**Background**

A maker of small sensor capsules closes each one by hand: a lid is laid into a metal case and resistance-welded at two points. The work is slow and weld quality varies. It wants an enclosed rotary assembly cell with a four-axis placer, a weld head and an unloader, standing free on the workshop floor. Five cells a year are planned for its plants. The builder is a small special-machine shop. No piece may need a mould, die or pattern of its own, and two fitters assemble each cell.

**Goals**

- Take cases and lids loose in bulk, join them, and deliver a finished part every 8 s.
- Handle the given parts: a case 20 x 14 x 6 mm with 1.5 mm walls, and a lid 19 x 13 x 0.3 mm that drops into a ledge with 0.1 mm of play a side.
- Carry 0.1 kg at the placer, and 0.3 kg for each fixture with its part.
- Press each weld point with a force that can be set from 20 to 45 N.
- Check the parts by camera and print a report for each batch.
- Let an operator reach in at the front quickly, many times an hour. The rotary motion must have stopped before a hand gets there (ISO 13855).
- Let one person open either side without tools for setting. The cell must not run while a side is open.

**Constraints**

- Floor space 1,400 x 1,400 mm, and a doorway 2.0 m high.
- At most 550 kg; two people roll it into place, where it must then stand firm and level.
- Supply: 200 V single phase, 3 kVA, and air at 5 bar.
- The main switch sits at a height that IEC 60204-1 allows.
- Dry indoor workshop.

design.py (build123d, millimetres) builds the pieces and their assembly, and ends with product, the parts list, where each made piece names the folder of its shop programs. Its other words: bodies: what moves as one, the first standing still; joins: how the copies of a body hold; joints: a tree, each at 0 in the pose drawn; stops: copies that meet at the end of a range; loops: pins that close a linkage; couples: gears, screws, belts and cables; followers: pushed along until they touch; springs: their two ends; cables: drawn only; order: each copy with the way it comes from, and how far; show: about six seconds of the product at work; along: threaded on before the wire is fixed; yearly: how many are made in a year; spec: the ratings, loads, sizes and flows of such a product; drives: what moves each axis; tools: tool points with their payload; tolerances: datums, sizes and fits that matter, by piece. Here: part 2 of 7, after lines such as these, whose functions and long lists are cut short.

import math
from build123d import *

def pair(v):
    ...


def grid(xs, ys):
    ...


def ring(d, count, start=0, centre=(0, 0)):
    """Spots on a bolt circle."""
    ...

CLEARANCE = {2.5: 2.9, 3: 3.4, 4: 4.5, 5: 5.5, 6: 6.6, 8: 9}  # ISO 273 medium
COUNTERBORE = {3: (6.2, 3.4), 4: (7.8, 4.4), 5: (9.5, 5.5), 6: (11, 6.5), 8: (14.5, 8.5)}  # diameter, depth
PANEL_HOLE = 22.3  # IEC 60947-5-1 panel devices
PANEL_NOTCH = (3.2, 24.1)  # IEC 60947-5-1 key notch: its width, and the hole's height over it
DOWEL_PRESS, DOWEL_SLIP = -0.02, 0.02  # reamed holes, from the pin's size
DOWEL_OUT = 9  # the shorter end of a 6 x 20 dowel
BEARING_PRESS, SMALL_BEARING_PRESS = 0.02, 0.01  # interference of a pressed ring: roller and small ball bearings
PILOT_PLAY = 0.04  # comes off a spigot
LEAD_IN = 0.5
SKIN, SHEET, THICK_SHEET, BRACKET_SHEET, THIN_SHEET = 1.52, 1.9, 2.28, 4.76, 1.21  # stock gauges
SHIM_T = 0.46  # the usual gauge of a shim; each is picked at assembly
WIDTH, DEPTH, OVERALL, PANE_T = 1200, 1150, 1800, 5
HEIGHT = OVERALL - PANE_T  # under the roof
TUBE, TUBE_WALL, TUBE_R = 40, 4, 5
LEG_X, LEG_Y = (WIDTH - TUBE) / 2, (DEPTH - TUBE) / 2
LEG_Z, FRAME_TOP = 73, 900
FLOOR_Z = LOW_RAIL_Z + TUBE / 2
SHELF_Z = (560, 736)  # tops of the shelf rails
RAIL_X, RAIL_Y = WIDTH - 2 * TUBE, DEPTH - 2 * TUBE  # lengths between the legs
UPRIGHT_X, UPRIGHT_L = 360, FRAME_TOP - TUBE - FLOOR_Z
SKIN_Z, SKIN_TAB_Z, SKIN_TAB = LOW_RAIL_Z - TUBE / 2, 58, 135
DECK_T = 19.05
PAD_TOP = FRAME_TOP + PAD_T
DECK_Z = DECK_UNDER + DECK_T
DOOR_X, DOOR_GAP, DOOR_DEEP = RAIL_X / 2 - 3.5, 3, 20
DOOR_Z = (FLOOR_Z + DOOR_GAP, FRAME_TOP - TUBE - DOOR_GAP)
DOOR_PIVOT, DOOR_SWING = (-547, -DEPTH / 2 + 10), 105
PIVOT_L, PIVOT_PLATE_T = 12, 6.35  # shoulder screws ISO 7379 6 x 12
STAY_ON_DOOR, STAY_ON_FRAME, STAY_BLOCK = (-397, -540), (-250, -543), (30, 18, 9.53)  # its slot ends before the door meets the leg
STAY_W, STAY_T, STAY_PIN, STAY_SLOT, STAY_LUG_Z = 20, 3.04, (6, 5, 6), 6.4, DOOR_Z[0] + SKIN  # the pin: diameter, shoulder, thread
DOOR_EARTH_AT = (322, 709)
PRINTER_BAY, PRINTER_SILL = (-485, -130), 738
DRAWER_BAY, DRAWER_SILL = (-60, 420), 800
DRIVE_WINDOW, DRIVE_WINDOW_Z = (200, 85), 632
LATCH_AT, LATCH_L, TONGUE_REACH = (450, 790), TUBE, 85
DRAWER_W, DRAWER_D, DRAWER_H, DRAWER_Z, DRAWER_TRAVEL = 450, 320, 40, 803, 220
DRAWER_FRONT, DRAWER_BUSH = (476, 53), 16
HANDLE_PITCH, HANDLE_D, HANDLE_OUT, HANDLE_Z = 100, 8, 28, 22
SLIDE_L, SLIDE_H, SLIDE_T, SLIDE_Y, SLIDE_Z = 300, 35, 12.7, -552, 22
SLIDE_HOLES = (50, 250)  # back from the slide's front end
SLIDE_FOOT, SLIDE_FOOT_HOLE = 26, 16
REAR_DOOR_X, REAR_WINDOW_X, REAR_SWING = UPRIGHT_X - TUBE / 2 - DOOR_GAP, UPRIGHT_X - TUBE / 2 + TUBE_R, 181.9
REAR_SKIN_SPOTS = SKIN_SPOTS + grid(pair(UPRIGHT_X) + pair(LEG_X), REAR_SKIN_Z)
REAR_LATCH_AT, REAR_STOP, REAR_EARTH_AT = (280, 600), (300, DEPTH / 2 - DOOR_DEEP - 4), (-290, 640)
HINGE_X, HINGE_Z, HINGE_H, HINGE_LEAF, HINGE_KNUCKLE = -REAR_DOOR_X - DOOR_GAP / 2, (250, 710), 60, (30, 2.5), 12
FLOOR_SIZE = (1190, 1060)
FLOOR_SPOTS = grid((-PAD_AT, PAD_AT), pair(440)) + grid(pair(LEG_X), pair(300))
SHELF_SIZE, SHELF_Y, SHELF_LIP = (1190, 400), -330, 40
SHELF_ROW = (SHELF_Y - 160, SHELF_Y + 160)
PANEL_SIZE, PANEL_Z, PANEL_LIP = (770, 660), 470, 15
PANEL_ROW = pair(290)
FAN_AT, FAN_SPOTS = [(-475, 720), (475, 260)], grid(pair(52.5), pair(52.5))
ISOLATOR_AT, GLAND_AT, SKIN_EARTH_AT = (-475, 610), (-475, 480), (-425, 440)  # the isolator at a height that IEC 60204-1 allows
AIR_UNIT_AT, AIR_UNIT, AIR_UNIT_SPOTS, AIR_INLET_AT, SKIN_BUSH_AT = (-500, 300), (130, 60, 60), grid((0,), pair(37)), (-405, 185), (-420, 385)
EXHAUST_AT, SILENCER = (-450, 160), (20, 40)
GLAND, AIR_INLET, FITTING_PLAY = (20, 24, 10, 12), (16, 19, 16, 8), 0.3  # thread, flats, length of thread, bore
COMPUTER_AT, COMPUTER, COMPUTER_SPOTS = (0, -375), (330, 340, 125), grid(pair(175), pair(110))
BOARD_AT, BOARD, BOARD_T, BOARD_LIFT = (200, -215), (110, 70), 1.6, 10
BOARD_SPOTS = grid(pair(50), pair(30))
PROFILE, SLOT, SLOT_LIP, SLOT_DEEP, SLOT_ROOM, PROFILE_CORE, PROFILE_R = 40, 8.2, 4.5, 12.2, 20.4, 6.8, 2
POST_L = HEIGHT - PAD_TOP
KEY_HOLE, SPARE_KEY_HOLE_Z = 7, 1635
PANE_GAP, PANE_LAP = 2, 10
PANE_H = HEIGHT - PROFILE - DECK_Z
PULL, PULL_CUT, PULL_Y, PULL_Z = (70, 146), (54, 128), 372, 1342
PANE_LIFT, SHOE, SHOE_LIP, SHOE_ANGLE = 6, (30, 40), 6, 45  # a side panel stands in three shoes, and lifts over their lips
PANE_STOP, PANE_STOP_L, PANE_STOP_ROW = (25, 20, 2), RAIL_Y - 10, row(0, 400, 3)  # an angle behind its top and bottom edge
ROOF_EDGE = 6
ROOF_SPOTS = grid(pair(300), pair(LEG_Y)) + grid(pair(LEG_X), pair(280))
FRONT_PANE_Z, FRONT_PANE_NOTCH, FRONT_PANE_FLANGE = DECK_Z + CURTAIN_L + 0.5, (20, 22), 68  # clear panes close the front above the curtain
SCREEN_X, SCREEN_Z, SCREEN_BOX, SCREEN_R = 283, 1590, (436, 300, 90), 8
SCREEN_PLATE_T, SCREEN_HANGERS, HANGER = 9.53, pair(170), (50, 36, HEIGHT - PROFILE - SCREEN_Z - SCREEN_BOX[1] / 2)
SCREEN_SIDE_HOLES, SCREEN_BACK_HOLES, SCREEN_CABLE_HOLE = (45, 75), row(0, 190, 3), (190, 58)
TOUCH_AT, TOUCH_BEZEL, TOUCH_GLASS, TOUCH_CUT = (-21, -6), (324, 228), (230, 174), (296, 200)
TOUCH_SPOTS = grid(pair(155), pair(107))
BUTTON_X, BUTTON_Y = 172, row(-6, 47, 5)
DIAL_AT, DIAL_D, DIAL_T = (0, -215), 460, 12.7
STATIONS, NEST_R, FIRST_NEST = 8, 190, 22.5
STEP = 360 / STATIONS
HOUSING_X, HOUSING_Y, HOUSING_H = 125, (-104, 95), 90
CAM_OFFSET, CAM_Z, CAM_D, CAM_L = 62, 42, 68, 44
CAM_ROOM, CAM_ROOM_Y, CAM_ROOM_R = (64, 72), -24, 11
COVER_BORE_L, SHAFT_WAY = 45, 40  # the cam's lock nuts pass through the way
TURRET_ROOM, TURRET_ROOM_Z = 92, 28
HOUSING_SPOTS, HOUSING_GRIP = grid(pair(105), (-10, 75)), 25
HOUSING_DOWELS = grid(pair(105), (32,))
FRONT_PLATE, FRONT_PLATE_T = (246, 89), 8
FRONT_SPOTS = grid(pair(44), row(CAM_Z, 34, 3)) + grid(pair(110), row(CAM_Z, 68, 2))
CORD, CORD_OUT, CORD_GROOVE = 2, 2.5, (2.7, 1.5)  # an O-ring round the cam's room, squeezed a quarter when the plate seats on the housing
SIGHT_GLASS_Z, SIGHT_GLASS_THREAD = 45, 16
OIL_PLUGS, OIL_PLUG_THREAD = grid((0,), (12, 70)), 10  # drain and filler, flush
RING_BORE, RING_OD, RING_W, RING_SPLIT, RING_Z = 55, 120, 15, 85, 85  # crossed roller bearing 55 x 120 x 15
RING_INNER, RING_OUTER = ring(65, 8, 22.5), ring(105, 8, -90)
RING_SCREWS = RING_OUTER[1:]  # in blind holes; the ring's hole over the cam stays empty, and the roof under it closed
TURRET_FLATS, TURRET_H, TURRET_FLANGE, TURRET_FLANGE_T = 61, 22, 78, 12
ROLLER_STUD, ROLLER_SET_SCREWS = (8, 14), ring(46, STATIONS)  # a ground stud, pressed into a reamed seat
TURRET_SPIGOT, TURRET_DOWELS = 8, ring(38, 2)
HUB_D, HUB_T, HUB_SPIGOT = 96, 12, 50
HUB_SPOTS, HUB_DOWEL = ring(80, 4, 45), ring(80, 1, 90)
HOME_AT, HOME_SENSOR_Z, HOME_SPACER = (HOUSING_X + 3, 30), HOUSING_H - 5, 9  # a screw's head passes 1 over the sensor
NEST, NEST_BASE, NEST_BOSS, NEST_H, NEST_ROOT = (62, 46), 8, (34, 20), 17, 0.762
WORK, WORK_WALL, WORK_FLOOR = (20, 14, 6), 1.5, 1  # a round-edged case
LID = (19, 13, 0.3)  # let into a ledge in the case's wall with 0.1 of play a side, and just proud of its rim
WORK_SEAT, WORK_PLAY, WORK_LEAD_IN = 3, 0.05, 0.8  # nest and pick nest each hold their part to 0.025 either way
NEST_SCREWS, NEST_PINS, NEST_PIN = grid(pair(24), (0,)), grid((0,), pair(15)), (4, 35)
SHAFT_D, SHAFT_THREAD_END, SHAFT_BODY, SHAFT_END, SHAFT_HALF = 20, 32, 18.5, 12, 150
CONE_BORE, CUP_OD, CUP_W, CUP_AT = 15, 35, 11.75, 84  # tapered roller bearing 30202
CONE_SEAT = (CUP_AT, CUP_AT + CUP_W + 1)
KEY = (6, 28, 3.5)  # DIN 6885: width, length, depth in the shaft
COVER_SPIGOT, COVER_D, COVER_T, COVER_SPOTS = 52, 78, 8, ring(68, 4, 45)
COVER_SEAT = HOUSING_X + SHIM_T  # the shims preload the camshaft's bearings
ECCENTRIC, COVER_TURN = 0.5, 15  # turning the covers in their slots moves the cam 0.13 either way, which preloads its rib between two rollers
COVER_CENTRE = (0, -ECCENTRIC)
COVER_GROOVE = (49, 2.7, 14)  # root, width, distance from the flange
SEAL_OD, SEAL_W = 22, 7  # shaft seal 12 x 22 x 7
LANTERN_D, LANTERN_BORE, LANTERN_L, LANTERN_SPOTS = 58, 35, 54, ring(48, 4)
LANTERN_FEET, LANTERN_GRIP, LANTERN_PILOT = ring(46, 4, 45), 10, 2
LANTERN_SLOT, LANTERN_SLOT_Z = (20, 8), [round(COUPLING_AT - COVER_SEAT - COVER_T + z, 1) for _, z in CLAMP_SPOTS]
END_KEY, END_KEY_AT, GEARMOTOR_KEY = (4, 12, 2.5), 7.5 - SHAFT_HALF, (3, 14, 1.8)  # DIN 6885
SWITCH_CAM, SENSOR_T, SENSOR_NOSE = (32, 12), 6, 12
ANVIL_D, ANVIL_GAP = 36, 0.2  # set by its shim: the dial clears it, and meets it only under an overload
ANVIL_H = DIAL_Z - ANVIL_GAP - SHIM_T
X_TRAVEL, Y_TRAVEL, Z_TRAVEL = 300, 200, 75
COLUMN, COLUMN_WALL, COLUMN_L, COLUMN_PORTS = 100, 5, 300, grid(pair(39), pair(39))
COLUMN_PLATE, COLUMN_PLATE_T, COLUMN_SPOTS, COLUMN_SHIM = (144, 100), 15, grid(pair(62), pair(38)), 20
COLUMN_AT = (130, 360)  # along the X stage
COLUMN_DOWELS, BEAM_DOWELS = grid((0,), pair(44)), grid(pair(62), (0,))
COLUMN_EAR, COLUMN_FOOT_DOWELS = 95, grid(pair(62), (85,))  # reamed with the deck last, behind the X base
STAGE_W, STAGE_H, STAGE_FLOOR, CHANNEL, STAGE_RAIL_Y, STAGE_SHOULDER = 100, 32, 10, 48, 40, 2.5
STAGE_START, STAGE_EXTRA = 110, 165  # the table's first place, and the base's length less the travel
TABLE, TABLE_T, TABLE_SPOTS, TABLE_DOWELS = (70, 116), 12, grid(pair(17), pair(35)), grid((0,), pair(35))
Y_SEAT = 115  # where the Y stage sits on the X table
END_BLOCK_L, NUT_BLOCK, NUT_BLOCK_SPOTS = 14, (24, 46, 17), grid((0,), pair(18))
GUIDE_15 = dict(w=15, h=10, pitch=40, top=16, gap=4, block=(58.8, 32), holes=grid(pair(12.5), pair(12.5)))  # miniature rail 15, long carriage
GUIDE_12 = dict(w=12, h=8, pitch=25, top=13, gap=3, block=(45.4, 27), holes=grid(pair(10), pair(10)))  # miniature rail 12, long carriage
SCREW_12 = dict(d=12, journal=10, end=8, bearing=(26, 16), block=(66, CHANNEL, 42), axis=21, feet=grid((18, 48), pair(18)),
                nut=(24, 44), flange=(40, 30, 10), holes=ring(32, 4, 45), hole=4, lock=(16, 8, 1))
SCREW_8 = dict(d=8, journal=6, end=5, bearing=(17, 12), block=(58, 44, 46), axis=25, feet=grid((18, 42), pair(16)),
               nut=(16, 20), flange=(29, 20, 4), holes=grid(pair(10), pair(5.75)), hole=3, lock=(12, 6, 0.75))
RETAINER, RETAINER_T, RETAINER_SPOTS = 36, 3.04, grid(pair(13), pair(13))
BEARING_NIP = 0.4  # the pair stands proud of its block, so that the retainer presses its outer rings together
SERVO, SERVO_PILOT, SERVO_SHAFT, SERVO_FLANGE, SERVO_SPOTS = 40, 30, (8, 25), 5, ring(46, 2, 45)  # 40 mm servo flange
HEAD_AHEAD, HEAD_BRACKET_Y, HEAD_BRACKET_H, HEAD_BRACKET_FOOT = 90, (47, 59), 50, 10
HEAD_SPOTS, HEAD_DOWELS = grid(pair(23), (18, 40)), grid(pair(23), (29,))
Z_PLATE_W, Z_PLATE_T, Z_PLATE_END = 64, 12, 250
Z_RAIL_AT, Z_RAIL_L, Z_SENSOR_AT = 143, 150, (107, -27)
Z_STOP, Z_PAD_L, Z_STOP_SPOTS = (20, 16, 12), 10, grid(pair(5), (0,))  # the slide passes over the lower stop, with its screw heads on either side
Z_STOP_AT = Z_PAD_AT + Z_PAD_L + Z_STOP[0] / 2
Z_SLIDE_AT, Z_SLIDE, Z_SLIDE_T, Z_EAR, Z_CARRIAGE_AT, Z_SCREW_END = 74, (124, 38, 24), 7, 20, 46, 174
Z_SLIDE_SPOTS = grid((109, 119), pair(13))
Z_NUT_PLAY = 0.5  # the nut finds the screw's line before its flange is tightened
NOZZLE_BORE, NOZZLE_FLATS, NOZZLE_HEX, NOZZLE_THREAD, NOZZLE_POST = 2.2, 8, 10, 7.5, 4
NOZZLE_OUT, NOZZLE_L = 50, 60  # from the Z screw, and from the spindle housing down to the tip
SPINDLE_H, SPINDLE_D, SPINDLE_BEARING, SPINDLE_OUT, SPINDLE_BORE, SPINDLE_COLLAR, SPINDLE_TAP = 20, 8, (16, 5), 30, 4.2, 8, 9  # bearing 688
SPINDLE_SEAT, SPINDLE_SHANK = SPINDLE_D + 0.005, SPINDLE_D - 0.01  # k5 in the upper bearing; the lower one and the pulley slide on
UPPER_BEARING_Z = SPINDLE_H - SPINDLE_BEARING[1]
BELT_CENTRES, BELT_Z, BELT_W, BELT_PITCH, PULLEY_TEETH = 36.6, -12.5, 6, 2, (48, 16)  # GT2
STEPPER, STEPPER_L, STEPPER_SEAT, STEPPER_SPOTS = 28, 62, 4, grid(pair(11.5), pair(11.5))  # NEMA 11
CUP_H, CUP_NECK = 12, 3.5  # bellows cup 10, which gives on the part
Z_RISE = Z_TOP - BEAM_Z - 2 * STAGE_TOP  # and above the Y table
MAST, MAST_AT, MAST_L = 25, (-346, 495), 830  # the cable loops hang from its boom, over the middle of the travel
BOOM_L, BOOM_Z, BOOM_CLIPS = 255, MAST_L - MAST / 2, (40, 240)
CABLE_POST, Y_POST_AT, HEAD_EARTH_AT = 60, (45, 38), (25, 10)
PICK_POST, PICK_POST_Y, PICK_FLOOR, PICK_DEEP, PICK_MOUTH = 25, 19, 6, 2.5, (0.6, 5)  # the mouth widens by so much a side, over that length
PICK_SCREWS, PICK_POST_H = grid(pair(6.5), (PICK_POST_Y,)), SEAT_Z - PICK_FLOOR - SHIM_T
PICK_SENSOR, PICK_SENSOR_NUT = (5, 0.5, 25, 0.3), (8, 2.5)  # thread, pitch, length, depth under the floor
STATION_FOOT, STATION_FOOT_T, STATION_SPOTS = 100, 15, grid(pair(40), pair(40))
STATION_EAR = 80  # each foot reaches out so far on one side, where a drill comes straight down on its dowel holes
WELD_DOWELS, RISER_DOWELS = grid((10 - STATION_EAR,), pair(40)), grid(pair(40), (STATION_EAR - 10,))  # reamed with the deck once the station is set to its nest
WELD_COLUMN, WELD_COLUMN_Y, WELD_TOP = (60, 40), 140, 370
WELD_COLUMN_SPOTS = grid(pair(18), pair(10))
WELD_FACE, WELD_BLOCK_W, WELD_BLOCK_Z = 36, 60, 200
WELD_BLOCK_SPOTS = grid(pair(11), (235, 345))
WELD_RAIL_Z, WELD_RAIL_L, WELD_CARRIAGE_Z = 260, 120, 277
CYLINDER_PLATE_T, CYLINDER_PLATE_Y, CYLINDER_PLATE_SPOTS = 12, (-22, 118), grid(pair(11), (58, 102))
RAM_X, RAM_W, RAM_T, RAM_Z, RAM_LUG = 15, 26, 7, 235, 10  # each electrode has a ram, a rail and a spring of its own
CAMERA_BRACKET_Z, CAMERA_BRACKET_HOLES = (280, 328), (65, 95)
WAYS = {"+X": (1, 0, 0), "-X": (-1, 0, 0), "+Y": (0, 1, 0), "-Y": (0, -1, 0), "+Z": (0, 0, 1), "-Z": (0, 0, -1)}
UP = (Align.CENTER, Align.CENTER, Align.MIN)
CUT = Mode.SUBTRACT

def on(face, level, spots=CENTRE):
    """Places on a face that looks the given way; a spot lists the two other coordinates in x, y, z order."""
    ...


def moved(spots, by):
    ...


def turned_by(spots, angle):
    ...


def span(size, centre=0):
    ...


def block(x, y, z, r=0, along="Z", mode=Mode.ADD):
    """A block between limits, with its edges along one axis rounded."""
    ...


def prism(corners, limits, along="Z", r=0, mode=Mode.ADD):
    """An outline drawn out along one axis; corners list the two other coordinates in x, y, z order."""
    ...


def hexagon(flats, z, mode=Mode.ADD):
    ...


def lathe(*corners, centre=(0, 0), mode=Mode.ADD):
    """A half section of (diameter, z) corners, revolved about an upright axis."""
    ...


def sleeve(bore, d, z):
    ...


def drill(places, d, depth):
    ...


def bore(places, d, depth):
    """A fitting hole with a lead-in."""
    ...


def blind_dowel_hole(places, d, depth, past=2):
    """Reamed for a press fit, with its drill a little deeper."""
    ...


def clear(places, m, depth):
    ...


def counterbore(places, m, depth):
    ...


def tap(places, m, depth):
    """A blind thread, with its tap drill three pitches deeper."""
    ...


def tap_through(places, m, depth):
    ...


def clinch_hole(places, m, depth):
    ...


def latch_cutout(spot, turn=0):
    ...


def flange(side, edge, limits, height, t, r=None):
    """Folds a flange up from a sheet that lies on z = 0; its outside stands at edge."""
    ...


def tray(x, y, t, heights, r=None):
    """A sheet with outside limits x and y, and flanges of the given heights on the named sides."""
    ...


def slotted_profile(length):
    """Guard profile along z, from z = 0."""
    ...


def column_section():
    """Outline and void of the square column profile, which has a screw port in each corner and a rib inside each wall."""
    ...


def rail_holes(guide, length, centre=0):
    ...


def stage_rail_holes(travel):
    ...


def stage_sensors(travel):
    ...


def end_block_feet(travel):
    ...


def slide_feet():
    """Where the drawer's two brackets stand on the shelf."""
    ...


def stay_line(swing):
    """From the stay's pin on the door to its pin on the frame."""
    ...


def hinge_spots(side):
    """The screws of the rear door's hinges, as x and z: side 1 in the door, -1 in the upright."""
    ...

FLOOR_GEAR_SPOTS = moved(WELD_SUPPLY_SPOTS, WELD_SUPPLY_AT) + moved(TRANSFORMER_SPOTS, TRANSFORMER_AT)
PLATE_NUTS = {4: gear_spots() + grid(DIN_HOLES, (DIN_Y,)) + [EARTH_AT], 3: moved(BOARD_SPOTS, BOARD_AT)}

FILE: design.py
def make_rear_skin():
    with BuildPart() as skin:
        block(span(WIDTH), (SKIN_Z, FRAME_TOP), (0, SKIN), 2)
        block(pair(REAR_WINDOW_X), (FLOOR_Z, FRAME_TOP - TUBE), (0, SKIN), 2, mode=CUT)
        for z in HINGE_Z:
            block(span(2 * (HINGE_LEAF[0] + DOOR_GAP), -HINGE_X), span(HINGE_H + 2 * DOOR_GAP, z), (0, SKIN), 2, mode=CUT)
        clear(on("+Z", SKIN, REAR_SKIN_SPOTS), 5, SKIN)
        clear(on("+Z", SKIN, [SKIN_EARTH_AT] + moved(AIR_UNIT_SPOTS, AIR_UNIT_AT)), 4, SKIN)
        for at, d in ((ISOLATOR_AT, PANEL_HOLE), (GLAND_AT, GLAND[0] + FITTING_PLAY), (SKIN_BUSH_AT, DRAWER_BUSH)):
            drill(on("+Z", SKIN, [at]), d, SKIN)
        block(span(PANEL_NOTCH[0], ISOLATOR_AT[0]), (ISOLATOR_AT[1], ISOLATOR_AT[1] + PANEL_NOTCH[1] - PANEL_HOLE / 2), (0, SKIN), mode=CUT)
        drill(on("+Z", SKIN, [AIR_INLET_AT, EXHAUST_AT]), AIR_INLET[0] + FITTING_PLAY, SKIN)
        for at in FAN_AT:
            clear(on("+Z", SKIN, moved(FAN_SPOTS, at)), 4, SKIN)
            with BuildSketch():
                with Locations(at), GridLocations(0, 10, 1, 9):
                    SlotOverall(90, 6)
            extrude(amount=SKIN, mode=CUT)
    return skin.part


def make_door():
    """Lies on its face: x is mirrored, y is the height above the floor."""
    bays = [((-b, -a), sill) for (a, b), sill in ((DRAWER_BAY, DRAWER_SILL), (PRINTER_BAY, PRINTER_SILL))]
    with BuildPart() as door:
        tray(pair(DOOR_X), DOOR_Z, SKIN, dict.fromkeys(("-X", "+X", "-Y", "+Y"), DOOR_DEEP))
        for limits, sill in bays:
            block(limits, (sill, DOOR_Z[1] + 10), (0, DOOR_DEEP), 2, mode=CUT)
        block(span(DRIVE_WINDOW[0]), span(DRIVE_WINDOW[1], DRIVE_WINDOW_Z), (0, SKIN), 2, mode=CUT)
        latch_cutout((-LATCH_AT[0], LATCH_AT[1]))
        clear(on("+Z", SKIN, [(-DOOR_EARTH_AT[0], DOOR_EARTH_AT[1])]), 4, SKIN)
        for face, level in (("-Y", DOOR_Z[0]), ("+Y", DOOR_Z[1])):
            drill(on(face, level, [(-DOOR_PIVOT[0], DOOR_PIVOT[1] + DEPTH / 2)]), 7, SKIN)
    return door.part


def make_pivot_plate():  # ties two flanges of the door at each pivot
    face = -DEPTH / 2 - DOOR_PIVOT[1]
    with BuildPart() as plate:
        block((SKIN - DOOR_X - DOOR_PIVOT[0], 40), (face + 2 * SKIN, face + DOOR_DEEP), (0, PIVOT_PLATE_T), 1)
        drill(on("+Z", PIVOT_PLATE_T), 6.2, PIVOT_PLATE_T)
    return plate.part


def make_stay_lug():
    face = -DEPTH / 2 - STAY_ON_DOOR[1]
    with BuildPart() as lug:
        block(span(STAY_BLOCK[0]), (face + 2 * SKIN, 9), (0, PIVOT_PLATE_T), 1)
        tap_through(on("+Z", PIVOT_PLATE_T), 5, PIVOT_PLATE_T)
    return lug.part


def make_door_stay():
    shut, wide = stay_line(0).length, stay_line(DOOR_SWING).length
    with BuildPart() as stay:
        with BuildSketch():
            SlotCenterPoint((wide / 2, 0), (0, 0), STAY_W)
            SlotCenterPoint(((shut - 8 + wide) / 2, 0), (shut - 8 + (STAY_SLOT - STAY_PIN[0]) / 2, 0), STAY_SLOT, mode=CUT)
        extrude(amount=STAY_T)
        drill(on("+Z", STAY_T), STAY_PIN[0] + 0.2, STAY_T)
    return stay.part


def make_rear_door():
    """Lies on its face: y is the height above the floor."""
    with BuildPart() as door:
        tray(pair(REAR_DOOR_X), DOOR_Z, SKIN, dict.fromkeys(("-X", "+X", "-Y", "+Y"), DOOR_DEEP))
        latch_cutout(REAR_LATCH_AT, 90)
        clear(on("+Z", SKIN, hinge_spots(1) + [REAR_EARTH_AT]), 4, SKIN)
    return door.part


def make_floor():
    with BuildPart() as floor:
        block(span(FLOOR_SIZE[0]), span(FLOOR_SIZE[1]), (0, SHEET), 3)
        clear(on("+Z", SHEET, FLOOR_SPOTS), 5, SHEET)
        clinch_hole(on("+Z", SHEET, FLOOR_GEAR_SPOTS), 4, SHEET)
    return floor.part


def shelf(nuts):
    """Lies on its top face, so that y is mirrored."""
    y = span(SHELF_SIZE[1], -SHELF_Y)
    block(span(SHELF_SIZE[0]), (y[0] + 2 * SHEET, y[1] - 2 * SHEET), (0, SHEET))
    for side, edge in zip(("-Y", "+Y"), y):
        flange(side, edge, span(RAIL_X - 10), SHELF_LIP, SHEET)
    clear(on("+Z", SHEET, grid(pair(LEG_X), [-v for v in SHELF_ROW])), 5, SHEET)
    clinch_hole(on("+Z", SHEET, [(x, -y) for x, y in nuts]), 4, SHEET)


def make_computer_shelf():
    with BuildPart() as sheet:
        shelf(moved(COMPUTER_SPOTS, COMPUTER_AT))
    return sheet.part


def make_printer_shelf():
    with BuildPart() as sheet:
        shelf(slide_feet())
    return sheet.part


def make_electrical_plate():
    with BuildPart() as plate:
        tray(span(PANEL_SIZE[0]), span(PANEL_SIZE[1]), THICK_SHEET, {"-Y": PANEL_LIP, "+Y": PANEL_LIP})
        clear(on("+Z", THICK_SHEET, grid(pair(UPRIGHT_X), PANEL_ROW)), 6, THICK_SHEET)
        for m, spots in PLATE_NUTS.items():
            clinch_hole(on("+Z", THICK_SHEET, spots), m, THICK_SHEET)
    return plate.part


def make_valve_board():
    with BuildPart() as board:
        block(span(BOARD[0]), span(BOARD[1]), (0, BOARD_T))
        drill(on("+Z", BOARD_T, BOARD_SPOTS), 3.2, BOARD_T)
    return board.part


def make_drawer():
    with BuildPart() as drawer:
        tray(span(DRAWER_W), (0, DRAWER_D), SKIN, dict.fromkeys(("-X", "+X", "-Y", "+Y"), DRAWER_H))
        holes = grid([SLIDE_Y + DEPTH / 2 - SHEET + v for v in SLIDE_HOLES], (SLIDE_Z,))
        clear(on("-X", -DRAWER_W / 2, holes) + on("+X", DRAWER_W / 2, holes), 4, SKIN)
        clear(on("-Y", 0, grid(span(HANDLE_PITCH), (HANDLE_Z,))), 4, SKIN)
        drill(on("+Y", DRAWER_D, [(0, SLIDE_Z)]), DRAWER_BUSH, SKIN)  # keyboard lead
    return drawer.part


def make_drawer_front():
    with BuildPart() as front:
        block(span(DRAWER_FRONT[0]), (-1, DRAWER_FRONT[1] - 1), (0, SHEET), 2)
        clear(on("+Z", SHEET, grid(span(HANDLE_PITCH), (HANDLE_Z,))), 4, SHEET)
    return front.part


def make_slide_bracket():
    rise, holes = DRAWER_Z + SLIDE_Z - SHELF_Z[1] - SHEET, span(SLIDE_HOLES[1] - SLIDE_HOLES[0])
    with BuildPart() as bracket:
        tray((0, SLIDE_FOOT), (holes[0] - 15, holes[1] + 15), SHEET, {"-X": rise + 16})
        clear(on("+Z", SHEET, grid((SLIDE_FOOT_HOLE,), holes)), 5, SHEET)
        clear(on("-X", 0, grid(holes, (rise,))), 4, SHEET)
    return bracket.part


# ================================================================ guard
def make_post():
    with BuildPart() as post:
        slotted_profile(POST_L)
        levels = grid((0,), (SHIM_T + DECK_T / 2, POST_L - PROFILE / 2))
        drill(on("+X", PROFILE / 2, levels) + on("+Y", PROFILE / 2, levels), KEY_HOLE, PROFILE)
        drill(on("+Y", PROFILE / 2, [(0, SPARE_KEY_HOLE_Z - PAD_TOP)]), KEY_HOLE, PROFILE)
    return post.part


def make_long_guard_rail():
    with BuildPart() as rail:
        slotted_profile(RAIL_X)
        tap_through(on("-Z", 0) + on("+Z", RAIL_X), 8, 18)
    return rail.part


def make_side_guard_rail():
    with BuildPart() as rail:
        slotted_profile(RAIL_Y)
        tap_through(on("-Z", 0) + on("+Z", RAIL_Y), 8, 18)
        drill(on("+X", PROFILE / 2, [(0, RAIL_Y / 2)]), KEY_HOLE, PROFILE)
    return rail.part


def make_side_panel():
    with BuildPart() as pane:
        block(span(RAIL_Y - 2 * PANE_GAP), (THIN_SHEET, PANE_H - PANE_LIFT), (0, PANE_T), 2)
        for y in pair(PULL_Y):
            block(span(PULL_CUT[0], y), span(PULL_CUT[1], PULL_Z - DECK_Z), (0, PANE_T), 4, mode=CUT)
    return pane.part


def make_panel_stop():
    """The side panel lies against y = 0."""
    reach, height, t = PANE_STOP
    with BuildPart() as stop:
        prism([(0, 0), (reach, 0), (reach, t), (t, t), (t, height), (0, height)], span(PANE_STOP_L), "X")
        clear(on("+Z", t, grid(PANE_STOP_ROW, (PROFILE / 2 - PANE_T,))), 5, t)
    return stop.part


def make_panel_shoe():
    """The lip's bend starts at x = 0, over the deck's edge."""
    t, slope = THIN_SHEET, Vector(1, 0).rotate(Axis.Z, SHOE_ANGLE) * SHOE_LIP
    with BuildPart() as shoe:
        block((-SHOE[0], 0), span(SHOE[1]), (0, t))
        with BuildSketch(Plane.XZ) as section:
            with BuildLine():
                outer, inner = [CenterArc((0, 2 * t), r, -90, SHOE_ANGLE) for r in (2 * t, t)]
                Polyline(outer @ 1, outer @ 1 + slope, inner @ 1 + slope, inner @ 1)
                Line(outer @ 0, inner @ 0)
            make_face()
        extrude(section.sketch, amount=SHOE[1] / 2, both=True)
        clear(on("+Z", t, [(-PROFILE / 2, 0)]), 5, t)
    return shoe.part


def front_pane(side):
    """Lies in the slots of a post and the front rail, and is screwed to the screen's side; x is mirrored, y is the height above the floor."""
    post, screen = -side * (RAIL_X / 2 + PANE_LAP), -SCREEN_X - side * SCREEN_BOX[0] / 2
    low, top, face = FRONT_PANE_Z, HEIGHT - PROFILE, "+X" if side > 0 else "-X"
    block(sorted((post, screen - side * 2 * PANE_T)), (low, top + PANE_LAP), (0, PANE_T))
    flange(face, screen, (low, top - 1), FRONT_PANE_FLANGE, PANE_T)
    block(span(2 * FRONT_PANE_NOTCH[0], post), span(2 * FRONT_PANE_NOTCH[1], low), (0, PANE_T), 3, mode=CUT)  # for the curtain's tab
    holes = grid(span(SCREEN_BOX[1] - SCREEN_PLATE_T, SCREEN_Z), [v - (PROFILE + SLOT) / 2 + PANE_T for v in SCREEN_SIDE_HOLES])
    clear(on(face, screen, holes), 5, PANE_T)


def make_front_pane():
    with BuildPart() as pane:
        front_pane(-1)
    return pane.part


def make_front_filler():
    with BuildPart() as pane:
        front_pane(1)
    return pane.part


def make_rear_panel():
    with BuildPart() as pane:
        block(span(RAIL_X + 2 * PANE_LAP), (0, PANE_H + PANE_LAP), (0, PANE_T), 2)
    return pane.part


def make_roof():
    x, y, notch_x, notch_y = WIDTH / 2 - ROOF_EDGE, DEPTH / 2 - ROOF_EDGE, RAIL_X / 2 - PANE_GAP, RAIL_Y / 2 - PANE_GAP
    corner = [(x, notch_y), (notch_x, notch_y), (notch_x, y)]
    half = corner + [(-a, b) for a, b in corner[::-1]]
    with BuildPart() as pane:
        prism(half + turned_by(half, 180), (0, PANE_T), r=3)
        drill(on("+Z", PANE_T, ROOF_SPOTS), 7.5, PANE_T)  # oversize, as acrylic grows
    return pane.part


def make_screen_shell():
    """Lies on its face, so that x is mirrored."""
    w, h, d = SCREEN_BOX
    centre = (-TOUCH_AT[0], TOUCH_AT[1])
    with BuildPart() as shell:
        tray(span(w), span(h), SHEET, {"-X": d - SHEET, "+X": d - SHEET}, SCREEN_R - SHEET)
        block(span(TOUCH_CUT[0], centre[0]), span(TOUCH_CUT[1], centre[1]), (0, SHEET), 2, mode=CUT)
        clear(on("+Z", SHEET, moved(TOUCH_SPOTS, centre)), 4, SHEET)
        drill(on("+Z", SHEET, grid((-BUTTON_X,), BUTTON_Y)), PANEL_HOLE, SHEET)
        holes = grid(span(h - SCREEN_PLATE_T), SCREEN_SIDE_HOLES)
        clear(on("-X", -w / 2, holes) + on("+X", w / 2, holes), 4, SHEET)
    return shell.part


def make_screen_plate():
    x, y, t = SCREEN_BOX[0] / 2 - SHEET, (SHEET, SCREEN_BOX[2] - SHEET), SCREEN_PLATE_T
    with BuildPart() as plate:
        block(pair(x), y, (0, t))
        fillet(plate.edges().filter_by(Axis.Z).group_by(Axis.Y)[0], SCREEN_R - 1)
        clear(on("+Z", t, grid(SCREEN_HANGERS, (PROFILE / 2,))), 5, t)
        drill(on("+Z", t, [SCREEN_CABLE_HOLE]), 22, t)
        holes = grid(SCREEN_SIDE_HOLES, (t / 2,))
        tap(on("-X", -x, holes) + on("+X", x, holes) + on("+Y", y[1], grid(SCREEN_BACK_HOLES, (t / 2,))), 4, 11)
    return plate.part


def make_screen_hanger():
    """Bridges the rail's slot."""
    with BuildPart() as hanger:
        block(*map(span, HANGER))
        clear(on("+Z", HANGER[2] / 2), 5, HANGER[2])
    return hanger.part


def make_screen_back():
    with BuildPart() as back:
        block(span(SCREEN_BOX[0]), span(SCREEN_BOX[1]), (0, SHEET), 1)
        clear(on("+Z", SHEET, grid(SCREEN_BACK_HOLES, span(SCREEN_BOX[1] - SCREEN_PLATE_T))), 4, SHEET)
    return back.part


# ================================================================ indexer and dial
def make_indexer_housing():
    cam = [(-CAM_OFFSET, CAM_Z - ECCENTRIC)]
    with BuildPart() as housing:
        block(pair(HOUSING_X), HOUSING_Y, (0, HOUSING_H))
        block(span(CAM_ROOM[0]), (HOUSING_Y[0], CAM_ROOM_Y), span(CAM_ROOM[1], CAM_Z), CAM_ROOM_R, "Y", CUT)
        bore(on("+Z", HOUSING_H), RING_OD, HOUSING_H - RING_Z)
        drill(on("+Z", HOUSING_H), TURRET_ROOM, HOUSING_H - TURRET_ROOM_Z)
        tap(on("+Z", RING_Z, RING_SCREWS), 5, 12)
        for face, x in (("-X", -HOUSING_X), ("+X", HOUSING_X)):
            bore(on(face, x, cam), COVER_SPIGOT, COVER_BORE_L)
            drill(on(face, x, cam), SHAFT_WAY, HOUSING_X - CAM_ROOM[0] / 2)
            tap(on(face, x, moved(COVER_SPOTS, cam[0])), 4, 10)
        tap(on("-Y", HOUSING_Y[0], FRONT_SPOTS), 4, 11)
        tap(on("+X", HOUSING_X, [(HOME_AT[1], HOME_SENSOR_Z)]), 3, 8)
        clear(on("+Z", HOUSING_H, HOUSING_SPOTS), 8, HOUSING_H)
        drill(on("+Z", HOUSING_H, HOUSING_SPOTS), COUNTERBORE[8][0], HOUSING_H - HOUSING_GRIP)
        blind_dowel_hole(on("-Z", 0, HOUSING_DOWELS), 6, 12)
    return housing.part


def round_cam_room(out):
    """Width, height and corner radius of an outline so far outside the cam's room."""
    return CAM_ROOM[0] + 2 * out, CAM_ROOM[1] + 2 * out, CAM_ROOM_R + out


def make_housing_plate():
    width, depth = CORD_GROOVE
    with BuildPart() as plate:
        block(span(FRONT_PLATE[0]), span(FRONT_PLATE[1], HOUSING_H / 2), (0, FRONT_PLATE_T), 2)
        with BuildSketch(), Locations((0, CAM_Z)):
            RectangleRounded(*round_cam_room(CORD_OUT + width / 2))
            RectangleRounded(*round_cam_room(CORD_OUT - width / 2), mode=CUT)
        extrude(amount=depth, mode=CUT)
        clear(on("+Z", FRONT_PLATE_T, FRONT_SPOTS), 4, FRONT_PLATE_T)
        tap_through(on("+Z", FRONT_PLATE_T, [(0, SIGHT_GLASS_Z)]), SIGHT_GLASS_THREAD, FRONT_PLATE_T)
        tap_through(on("+Z", FRONT_PLATE_T, OIL_PLUGS), OIL_PLUG_THREAD, FRONT_PLATE_T)
    return plate.part


def make_turret():
    """The rollers' plane is z = 0."""
    top, corners, spigot = RING_Z - CAM_Z, TURRET_FLATS / math.cos(math.pi / STATIONS), RING_BORE - PILOT_PLAY
    end = top + TURRET_SPIGOT
    with BuildPart() as turret:
        prism(ring(corners, STATIONS, STEP / 2), (-TURRET_H / 2, top - TURRET_FLANGE_T))
        lathe((0, top - TURRET_FLANGE_T), (TURRET_FLANGE, top - TURRET_FLANGE_T), (TURRET_FLANGE, top), (spigot, top),
              (spigot, end - LEAD_IN), (spigot - 2 * LEAD_IN, end), (0, end))
        blind_dowel_hole([Rot(0, 0, k * STEP) * on("+X", TURRET_FLATS / 2)[0] for k in range(STATIONS)], ROLLER_STUD[0], ROLLER_STUD[1] + 0.5, 3)
        tap_through(on("-Z", -TURRET_H / 2, ROLLER_SET_SCREWS), 4, TURRET_H / 2)
        blind_dowel_hole(on("+Z", end, TURRET_DOWELS), 6, 10)
        tap(on("+Z", top, RING_INNER), 5, 10)
    return turret.part


def make_dial_hub():
    low, high = RING_BORE - PILOT_PLAY, HUB_SPIGOT - PILOT_PLAY
    with BuildPart() as hub:
        lathe((0, -6), (low - 2 * LEAD_IN, -6), (low, LEAD_IN - 6), (low, 0), (TURRET_FLANGE, 0), (TURRET_FLANGE, 1), (HUB_D, 1), (HUB_D, HUB_T),
              (high, HUB_T), (high, HUB_T + 10 - LEAD_IN), (high - 2 * LEAD_IN, HUB_T + 10), (0, HUB_T + 10))
        counterbore(on("+Z", HUB_T, RING_INNER), 5, HUB_T)
        tap_through(on("+Z", HUB_T, HUB_SPOTS), 6, HUB_T)
        drill(on("+Z", HUB_T, HUB_DOWEL), 6 + DOWEL_PRESS, HUB_T)
        drill(on("+Z", HUB_T + 10, TURRET_DOWELS), 6 + DOWEL_SLIP, HUB_T + 16)  # reamed with the turret
    return hub.part


def nest_places(spots):
    return [s for k in range(STATIONS) for s in turned_by(moved(spots, (0, NEST_R)), FIRST_NEST + k * STEP - 90)]


def make_dial():
    with BuildPart() as dial:
        Cylinder(DIAL_D / 2, DIAL_T, align=UP)
        bore(on("+Z", DIAL_T), HUB_SPIGOT, DIAL_T)
        counterbore(on("+Z", DIAL_T, HUB_SPOTS), 6, DIAL_T)
        drill(on("+Z", DIAL_T, HUB_DOWEL), 6 + DOWEL_SLIP, DIAL_T)
        tap(on("-Z", 0, [HOME_AT]), 5, 8.3)  # for the screw that marks nest one
        tap(on("+Z", DIAL_T, nest_places(NEST_SCREWS)), 4, 9)
        blind_dowel_hole(on("+Z", DIAL_T, nest_places(NEST_PINS)), 4, 8)
    return dial.part

def make_nest():
    with BuildPart() as nest:
        block(span(NEST[0]), span(NEST[1]), (0, NEST_BASE), 4)
        block(span(NEST_BOSS[0]), span(NEST_BOSS[1]), (NEST_BASE, NEST_H), 3)
        fillet(nest.faces().filter_by(Plane.XY).sort_by(Axis.Z)[1].inner_wires()[0].edges(), NEST_ROOT)
        block(span(WORK[0] + WORK_PLAY), span(WORK[1] + WORK_PLAY), (NEST_H - WORK_SEAT, NEST_H), 2.8, mode=CUT)
        fillet(nest.faces().filter_by(Plane.XY).sort_by(Axis.Z)[-2].edges(), NEST_ROOT)
        chamfer(nest.faces().filter_by(Plane.XY).sort_by(Axis.Z)[-1].inner_wires()[0].edges(), WORK_LEAD_IN)
        clear(on("+Z", NEST_BASE, NEST_SCREWS), 4, NEST_BASE)
        bore(on("-Z", 0, NEST_PINS), 4 + DOWEL_SLIP, NEST_BASE)
    return nest.part


def make_camshaft():
    seat, seat_end, c = CONE_BORE + BEARING_PRESS, CONE_SEAT[1], LEAD_IN
    half = [(SHAFT_D, SHAFT_THREAD_END - 0.75), (SHAFT_BODY, SHAFT_THREAD_END), (SHAFT_BODY, CUP_AT), (seat, CUP_AT), (seat, seat_end - c), (seat - 2 * c, seat_end),
            (SHAFT_END, seat_end), (SHAFT_END, SHAFT_HALF - 1), (SHAFT_END - 2, SHAFT_HALF), (0, SHAFT_HALF)]
    with BuildPart() as shaft:
        lathe(*[(d, -z) for d, z in half[::-1]], *half)
        for d, (width, length, depth), z in ((SHAFT_D, KEY, 0), (SHAFT_END, END_KEY, END_KEY_AT)):
            with BuildSketch(Plane.YZ.offset(d / 2 - depth)), Locations((0, z)):
                SlotOverall(length, width, rotation=90)
            extrude(amount=depth, mode=CUT)
    return shaft.part


def cover_section(top):
    """The flange seats on z = 0. It and the spigot lie below the z axis, on which the bearing and the seal sit; top is the seal's mouth."""
    low, fit, c = CUP_AT - COVER_SEAT, COVER_SPIGOT - PILOT_PLAY, LEAD_IN
    root, width, at = COVER_GROOVE
    lip, cup, pilot = COVER_T - SEAL_W, CUP_OD - BEARING_PRESS, LANTERN_BORE - PILOT_PLAY
    lathe((0, low), (fit - 2, low), (fit, low + 2), (fit, -at - width), (root, -at - width), (root, -at), (fit, -at), (fit, 0), (COVER_D, 0), (COVER_D, COVER_T), (0, COVER_T), centre=COVER_CENTRE)
    if top > COVER_T:
        lathe((0, COVER_T), (pilot, COVER_T), (pilot, top - c), (pilot - 2 * c, top), (0, top))
    lathe((0, top), (SEAL_OD + 2 * c, top), (SEAL_OD, top - c), (SEAL_OD, lip), (16, lip), (16, lip - 3), (29, lip - 3), (29, low + CUP_W), (cup, low + CUP_W), (cup, low + c),
          (cup + 2 * c, low), (0, low), mode=CUT)
    with BuildSketch() as slots:
        for spot in COVER_SPOTS:
            ends = [moved(turned_by([spot], turn), COVER_CENTRE)[0] for turn in (-COVER_TURN, 0, COVER_TURN)]
            SlotArc(Edge.make_three_point_arc(*ends), CLEARANCE[4])
    extrude(slots.sketch, amount=COVER_T, dir=WAYS["+Z"], mode=CUT)


def make_bearing_cover():
    with BuildPart() as cover:
        cover_section(COVER_T)
        tap(on("+Z", COVER_T, [(0, SWITCH_CAM[0] / 2 + 1.5 + SENSOR_NOSE)]), 3, 8)
    return cover.part


def make_drive_cover():
    with BuildPart() as cover:
        cover_section(COVER_T + LANTERN_PILOT)
        tap(on("+Z", COVER_T, LANTERN_FEET), 4, 7.5)
    return cover.part


def make_motor_lantern():
    mouth, c = LANTERN_BORE + 2 * LEAD_IN, LEAD_IN
    with BuildPart() as lantern:
        lathe((mouth, 0), (LANTERN_D, 0), (LANTERN_D, LANTERN_L), (mouth, LANTERN_L), (LANTERN_BORE, LANTERN_L - c), (LANTERN_BORE, c))
        clear(on("+Z", LANTERN_L, LANTERN_FEET), 4, LANTERN_L)
        drill(on("+Z", LANTERN_L, LANTERN_FEET), COUNTERBORE[4][0], LANTERN_L - LANTERN_GRIP)
        tap(on("+Z", LANTERN_L, LANTERN_SPOTS), 4, 9)
        with BuildSketch(Plane.YZ), Locations(*grid((0,), LANTERN_SLOT_Z)):  # a straight key reaches each clamp screw from the machine's front
            SlotOverall(*LANTERN_SLOT)
        extrude(amount=LANTERN_D / 2, mode=CUT)
    return lantern.part


def make_cover_shim():
    with BuildPart() as shim:
        sleeve(COVER_SPIGOT + 0.5, COVER_D, (0, SHIM_T))
        clear(on("+Z", SHIM_T, COVER_SPOTS), 4, SHIM_T)
    return shim.part


def make_switch_cam():
    d, t = SWITCH_CAM
    with BuildPart() as cam:
        Cylinder(d / 2, t, align=UP)
        block(span(d), (-d / 2, 4 - d / 2), (0, t), mode=CUT)
        bore(on("-Z", 0), SHAFT_END + DOWEL_SLIP, t)
        tap_through(on("-Y", 4 - d / 2, [(0, t / 2)]), 4, d / 2 - 4)
    return cam.part


def make_anvil():
    h = ANVIL_H
    with BuildPart() as anvil:
        lathe((0, 0), (ANVIL_D, 0), (ANVIL_D, h - 20), (ANVIL_D - 10, h - 10), (ANVIL_D - 10, h - 1), (ANVIL_D - 12, h), (0, h))
        tap(on("-Z", 0), 8, 20)
    return anvil.part


def make_anvil_shim():
    with BuildPart() as shim:
        sleeve(CLEARANCE[8], ANVIL_D, (0, SHIM_T))
    return shim.part


# ================================================================ placer, details
def make_column():
    outline, void = column_section()
    with BuildPart() as column:
        prism(outline, (0, COLUMN_L))
        prism(void, (0, COLUMN_L), mode=CUT)
        drill(on("+Z", COLUMN_L, COLUMN_PORTS), PROFILE_CORE, COLUMN_L)
        tap_through(on("+Z", COLUMN_L, COLUMN_PORTS) + on("-Z", 0, COLUMN_PORTS), 8, 22)
        blind_dowel_hole(on("+Z", COLUMN_L, COLUMN_DOWELS) + on("-Z", 0, COLUMN_DOWELS), 6, DOWEL_OUT + 1)
    return column.part


def make_column_plate():
    with BuildPart() as plate:
        block(span(COLUMN_PLATE[0]), span(COLUMN_PLATE[1]), (0, COLUMN_PLATE_T), 3)
        counterbore(on("+Z", COLUMN_PLATE_T, COLUMN_PORTS), 8, COLUMN_PLATE_T)
        clear(on("+Z", COLUMN_PLATE_T, COLUMN_SPOTS), 6, COLUMN_PLATE_T)
        bore(on("+Z", COLUMN_PLATE_T, COLUMN_DOWELS), 6 + DOWEL_SLIP, COLUMN_PLATE_T)
        bore(on("+Z", COLUMN_PLATE_T, BEAM_DOWELS), 6 + DOWEL_PRESS, COLUMN_PLATE_T)
    return plate.part


def make_column_foot():
    with BuildPart() as foot:
        block(span(COLUMN_PLATE[0]), (-COLUMN_PLATE[1] / 2, COLUMN_EAR), (0, COLUMN_PLATE_T), 3)
        counterbore(on("-Z", 0, COLUMN_PORTS), 8, COLUMN_PLATE_T)
        clear(on("-Z", 0, COLUMN_SPOTS), 6, COLUMN_PLATE_T)
        bore(on("-Z", 0, COLUMN_DOWELS), 6 + DOWEL_SLIP, COLUMN_PLATE_T)
        drill(on("-Z", 0, COLUMN_FOOT_DOWELS), 6 + DOWEL_PRESS, COLUMN_PLATE_T)
    return foot.part


def stage_base(travel):
    """Channel with a seat for each rail, one of them against a shoulder; the motor end is at x = 0."""
    x, shoulder = (0, STAGE_EXTRA + travel), STAGE_RAIL_Y + GUIDE_15["w"] / 2
    block(x, span(STAGE_W), (0, STAGE_H))
    block(x, (shoulder, STAGE_W / 2), (STAGE_H, STAGE_H + STAGE_SHOULDER))
    block(x, span(CHANNEL + 0.1), (STAGE_FLOOR, STAGE_H), mode=CUT)
    tap(on("+Z", STAGE_H, grid(stage_rail_holes(travel), pair(STAGE_RAIL_Y))), 3, 8)
    counterbore(on("-Z", 0, SCREW_12["feet"] + end_block_feet(travel)), 4, STAGE_FLOOR)
    tap(on("-Y", -STAGE_W / 2, stage_sensors(travel)), 3, 7)


def make_x_base():
    with BuildPart() as base:
        stage_base(X_TRAVEL)
        tap(on("-Z", 0, [s for x in COLUMN_AT for s in moved(COLUMN_SPOTS, (x, 0))]), 6, 12)
        bore(on("-Z", 0, [s for x in COLUMN_AT for s in moved(BEAM_DOWELS, (x, 0))]), 6 + DOWEL_SLIP, STAGE_FLOOR)
    return base.part


def make_y_base():
    with BuildPart() as base:
        stage_base(Y_TRAVEL)
        counterbore(on("+Z", STAGE_FLOOR, moved(turned_by(TABLE_SPOTS, 90), (Y_SEAT, 0))), 5, STAGE_FLOOR)
        drill(on("+Z", STAGE_FLOOR, moved(turned_by(TABLE_DOWELS, 90), (Y_SEAT, 0))), 6 + DOWEL_SLIP, STAGE_FLOOR)
        tap(on("+Z", STAGE_H, [Y_POST_AT]), 6, 12)
    return base.part


def motor_block(screw):
    """Carries the servo at x = 0 and the screw's fixed bearing at its other end."""
    (length, width, height), (od, bearing_w), axis = screw["block"], screw["bearing"], [(0, screw["axis"])]
    end = length - BEARING_NIP
    block((0, end), span(width), (0, height))
    bore(on("-X", 0, axis), SERVO_PILOT, length - bearing_w - 3)
    bore(on("+X", end, axis), od, bearing_w - BEARING_NIP)
    drill(on("+X", end, axis), od - 3.5, length)
    block((12, 38), span(13), (screw["axis"], height), 5, mode=CUT)  # window for the coupling's key
    tap(on("-X", 0, moved(SERVO_SPOTS, axis[0])), 4, 9)
    tap(on("+X", end, moved(RETAINER_SPOTS, axis[0])), 3, 8)
    tap(on("-Z", 0, screw["feet"]), 4, 8)


def make_motor_block():
    with BuildPart() as mount:
        motor_block(SCREW_12)
    return mount.part


def make_z_motor_block():
    with BuildPart() as mount:
        motor_block(SCREW_8)
    return mount.part


def retainer(screw):
    block(span(RETAINER), span(RETAINER), (0, RETAINER_T), 4)
    drill(on("+Z", RETAINER_T), screw["bearing"][0] - 4.5, RETAINER_T)
    clear(on("+Z", RETAINER_T, RETAINER_SPOTS), 3, RETAINER_T)


def make_retainer():
    with BuildPart() as plate:
        retainer(SCREW_12)
    return plate.part


def make_z_retainer():
    with BuildPart() as plate:
        retainer(SCREW_8)
    return plate.part


def make_end_block():
    axis = [(0, SCREW_12["axis"])]
    with BuildPart() as mount:
        block(span(END_BLOCK_L), span(CHANNEL), (0, SCREW_12["block"][2]))
        bore(on("+X", END_BLOCK_L / 2, axis), 22, END_BLOCK_L - 3)  # bearing 608, free to float
        drill(on("+X", END_BLOCK_L / 2, axis), 17.5, END_BLOCK_L)
        tap(on("-Z", 0, NUT_BLOCK_SPOTS), 4, 8)
    return mount.part


def make_nut_block():
    length, width, half = NUT_BLOCK
    with BuildPart() as mount:
        block(span(length), span(width), (-half, half - SHIM_T))
        bore(on("-X", -length / 2), SCREW_12["nut"][0] + PILOT_PLAY, length)
        tap(on("-X", -length / 2, SCREW_12["holes"]), 4, 11)
        tap(on("+Z", half - SHIM_T, NUT_BLOCK_SPOTS), 5, 10.5)
    return mount.part


def make_nut_shim():  # brings the nut to the screw's height
    with BuildPart() as shim:
        block(span(NUT_BLOCK[0]), span(NUT_BLOCK[1]), (0, SHIM_T), 1)
        clear(on("+Z", SHIM_T, NUT_BLOCK_SPOTS), 5, SHIM_T)
    return shim.part


def carriage_spots():
    return [s for y in pair(STAGE_RAIL_Y) for s in moved(GUIDE_15["holes"], (0, y))]


def make_stage_table():
    with BuildPart() as table:
        block(span(TABLE[0]), span(TABLE[1]), (0, TABLE_T), 3)
        clear(on("+Z", TABLE_T, carriage_spots()), 3, TABLE_T)
        drill(on("+Z", TABLE_T, carriage_spots()), COUNTERBORE[3][0], TABLE_T - 6.5)
        counterbore(on("+Z", TABLE_T, NUT_BLOCK_SPOTS), 5, TABLE_T)
        tap_through(on("+Z", TABLE_T, TABLE_SPOTS), 5, TABLE_T)
        bore(on("+Z", TABLE_T, TABLE_DOWELS), 6 + DOWEL_PRESS, TABLE_T)
    return table.part


def make_head_bracket():
    back, front, (inner, outer) = -30, HEAD_AHEAD + Z_PLATE_W / 2, HEAD_BRACKET_Y
    with BuildPart() as bracket:
        prism([(back, -44), (-back, -44), (front, inner - 8), (front, outer), (back, outer)], (0, HEAD_BRACKET_FOOT))
        block((back, front), HEAD_BRACKET_Y, (0, HEAD_BRACKET_H))
        clear(on("+Z", HEAD_BRACKET_FOOT, TABLE_SPOTS), 5, HEAD_BRACKET_FOOT)
        tap_through(on("+Z", HEAD_BRACKET_FOOT), 6, HEAD_BRACKET_FOOT)  # cable post
        tap_through(on("+Z", HEAD_BRACKET_FOOT, [HEAD_EARTH_AT]), 4, HEAD_BRACKET_FOOT)
        clear(on("+Y", outer, moved(HEAD_SPOTS, (HEAD_AHEAD, 0))), 5, outer - inner)
        drill(on("+Z", HEAD_BRACKET_FOOT, TABLE_DOWELS), 6 + DOWEL_SLIP, HEAD_BRACKET_FOOT)
        drill(on("+Y", outer, moved(HEAD_DOWELS, (HEAD_AHEAD, 0))), 6 + DOWEL_SLIP, outer - inner)
    return bracket.part


def make_z_plate():
    """x runs down from the motor's flange; the rail stands on z = 0."""
    with BuildPart() as plate:
        block((Z_RISE - HEAD_BRACKET_H, Z_PLATE_END), span(Z_PLATE_W), (-Z_PLATE_T, 0), 3)
        counterbore(on("-Z", -Z_PLATE_T, SCREW_8["feet"] + moved(Z_STOP_SPOTS, (Z_STOP_AT, 0))), 4, Z_PLATE_T)
        tap_through(on("+Z", 0, [(Z_RISE - z, y) for y, z in HEAD_SPOTS]), 5, Z_PLATE_T)
        bore(on("-Z", -Z_PLATE_T, [(Z_RISE - z, y) for y, z in HEAD_DOWELS]), 6 + DOWEL_PRESS, Z_PLATE_T)
        tap(on("+Z", 0, grid(rail_holes(GUIDE_12, Z_RAIL_L, Z_RAIL_AT), (0,)) + [Z_SENSOR_AT]), 3, 8)
    return plate.part


def make_z_stop_block():  # backs the pad that the carriage meets at the rail's lower end
    length, width, height = Z_STOP
    with BuildPart() as stop:
        block(span(length), span(width), (0, height))
        tap_through(on("+Z", height, Z_STOP_SPOTS), 4, height)
    return stop.part


def make_z_slide():
    """x runs down from the nut's flange; it sits on the carriage with z = 0."""
    length, width, height = Z_SLIDE
    axis = (0, SCREW_8["axis"] - GUIDE_12["top"])
    with BuildPart() as slide:
        block((0, length), span(width), (0, Z_SLIDE_T))
        block((0, Z_EAR), span(width), (0, height))
        bore(on("-X", 0, [axis]), SCREW_8["nut"][0] + Z_NUT_PLAY, Z_EAR - 3)
        drill(on("-X", 0, [axis]), 9.5, Z_EAR)
        tap(on("-X", 0, moved(SCREW_8["holes"], axis)), 3, 8)
        clear(on("+Z", Z_SLIDE_T, moved(GUIDE_12["holes"], (Z_CARRIAGE_AT, 0))), 3, Z_SLIDE_T)
        clear(on("+Z", Z_SLIDE_T, Z_SLIDE_SPOTS), 4, Z_SLIDE_T)
    return slide.part


SPINDLE_BACK = GUIDE_12["top"] + Z_SLIDE_T - SCREW_8["axis"] - NOZZLE_OUT


def make_spindle_housing():
    (od, w), half, motor = SPINDLE_BEARING, Z_SLIDE[1] / 2, (0, -BELT_CENTRES)
    with BuildPart() as housing:
        block((SPINDLE_BACK, 16), pair(half), (0, SPINDLE_H))
        block(pair(16), (-BELT_CENTRES - 16, -half), (0, STEPPER_SEAT))
        fillet(housing.edges().filter_by(Axis.Z).filter_by(lambda e: (e.center() - (-16, -half, STEPPER_SEAT / 2)).length < 1), 12)
        bore(on("+Z", SPINDLE_H) + on("-Z", 0), od - SMALL_BEARING_PRESS, w)
        drill(on("+Z", SPINDLE_H), od - 2.5, SPINDLE_H)
        drill(on("+Z", STEPPER_SEAT, [motor]), 23, STEPPER_SEAT)  # with play, to tension the belt
        clear(on("+Z", STEPPER_SEAT, moved(STEPPER_SPOTS, motor)), 3, STEPPER_SEAT)
        tap(on("-X", SPINDLE_BACK, [(y, Z_SLIDE[0] - x) for x, y in Z_SLIDE_SPOTS]), 4, 10)
    return housing.part


def make_spindle():
    top, c = SPINDLE_H + SPINDLE_COLLAR, LEAD_IN
    with BuildPart() as spindle:
        lathe((SPINDLE_BORE, -SPINDLE_OUT), (SPINDLE_SHANK - 2 * c, -SPINDLE_OUT), (SPINDLE_SHANK, c - SPINDLE_OUT), (SPINDLE_SHANK, UPPER_BEARING_Z - c),
              (SPINDLE_SEAT, UPPER_BEARING_Z), (SPINDLE_SEAT, SPINDLE_H), (10.5, SPINDLE_H), (10.5, top), (SPINDLE_BORE, top))
        tap_through(on("+Z", top) + on("-Z", -SPINDLE_OUT), 5, SPINDLE_TAP)
    return spindle.part


def make_nozzle():
    top, shoulder, post = NOZZLE_THREAD, SPINDLE_OUT + CUP_H - NOZZLE_L, NOZZLE_POST
    with BuildPart() as nozzle:
        hexagon(NOZZLE_FLATS, (-NOZZLE_HEX, 0))
        lathe((0, top), (4, top), (5, top - 0.5), (5, 1.5), (3.8, 1.5), (3.8, 0), (0, 0))
        lathe((0, -NOZZLE_HEX), (6, -NOZZLE_HEX), (6, shoulder), (post, shoulder), (post, shoulder - CUP_NECK), (0, shoulder - CUP_NECK))
        drill(on("+Z", top), NOZZLE_BORE, NOZZLE_L)
    return nozzle.part


def make_cable_mast():
    with BuildPart() as mast:
        block(span(MAST), span(MAST), (0, MAST_L))
        tap(on("-Z", 0), 8, 20)
        clear(on("+Y", MAST / 2, [(0, BOOM_Z)]), 8, MAST)
    return mast.part


def make_cable_boom():
    with BuildPart() as boom:
        block(span(MAST), (-BOOM_L, 0), span(MAST))
        tap(on("+Y", 0), 8, 20)
        tap(on("+X", MAST / 2, [(-y, 0) for y in BOOM_CLIPS]), 6, 11)
    return boom.part


def make_pick_post():
    with BuildPart() as post:
        block(span(PICK_POST), span(PICK_POST, PICK_POST_Y), (0, PICK_POST_H))
        tap(on("-Z", 0, PICK_SCREWS) + on("+Z", PICK_POST_H, PICK_SCREWS), 5, 13)
    return post.part


def make_pick_shim():  # brings the pick nest's floor level with its track
    with BuildPart() as shim:
        block(span(PICK_POST), span(PICK_POST, PICK_POST_Y), (0, SHIM_T), 1)
        clear(on("+Z", SHIM_T, PICK_SCREWS), 5, SHIM_T)
    return shim.part


def pick_nest(part):
    """Stands still at the track's end. The queue pushes one part in between its walls and against its end, and the track's cover keeps the next one down."""
    top, end, half, (flare, lead) = PICK_FLOOR + PICK_DEEP, part[0] / 2, (part[1] + WORK_PLAY) / 2, PICK_MOUTH
    side = [(half + flare, -end), (half, lead - end), (half, end)]
    block(span(PICK_POST - 1), (-end, PICK_POST_Y + PICK_POST / 2), (0, top), 2)
    with BuildSketch(Plane.XY.offset(PICK_FLOOR)) as pocket:
        Polygon(*side, *[(-x, y) for x, y in side[::-1]], align=None)
        fillet(pocket.vertices().group_by(Axis.Y)[-1], 2)
    extrude(pocket.sketch, amount=PICK_DEEP, dir=WAYS["+Z"], mode=CUT)
    clear(on("+Z", top, PICK_SCREWS), 5, top)
    tap_through(on("-Z", 0), PICK_SENSOR[0], PICK_FLOOR)


def make_case_pick_nest():
    with BuildPart() as nest:
        pick_nest(WORK)
    return nest.part


def make_lid_pick_nest():
    with BuildPart() as nest:
        pick_nest(LID)
    return nest.part


# ================================================================ weld station, details
def make_weld_foot():
    with BuildPart() as foot:
        block((-STATION_EAR, STATION_FOOT / 2), span(STATION_FOOT), (0, STATION_FOOT_T), 4)
        clear(on("+Z", STATION_FOOT_T, STATION_SPOTS), 8, STATION_FOOT_T)
        counterbore(on("-Z", 0, WELD_COLUMN_SPOTS), 6, STATION_FOOT_T)
        drill(on("+Z", STATION_FOOT_T, WELD_DOWELS), 6 + DOWEL_PRESS, STATION_FOOT_T)
    return foot.part


def make_weld_column():
    w, d = WELD_COLUMN
    with BuildPart() as column:
        block(span(w), span(d), (STATION_FOOT_T, WELD_TOP))
        tap(on("-Z", STATION_FOOT_T, WELD_COLUMN_SPOTS), 6, 14)
        counterbore(on("+Y", d / 2, WELD_BLOCK_SPOTS), 6, d)
    return column.part


def make_head_block():
    back = WELD_COLUMN_Y - WELD_COLUMN[1] / 2
    with BuildPart() as head:
        block(span(WELD_BLOCK_W), (WELD_FACE, back), (WELD_BLOCK_Z, WELD_TOP))
        tap(on("+Y", back, WELD_BLOCK_SPOTS), 6, 14)
        tap(on("-Y", WELD_FACE, grid(pair(RAM_X), rail_holes(GUIDE_12, WELD_RAIL_L, WELD_RAIL_Z))), 3, 8)
        tap(on("+Z", WELD_TOP, CYLINDER_PLATE_SPOTS), 5, 11)
        tap(on("+X", WELD_BLOCK_W / 2, grid(CAMERA_BRACKET_HOLES, (sum(CAMERA_BRACKET_Z) / 2,))), 5, 10)
    return head.part
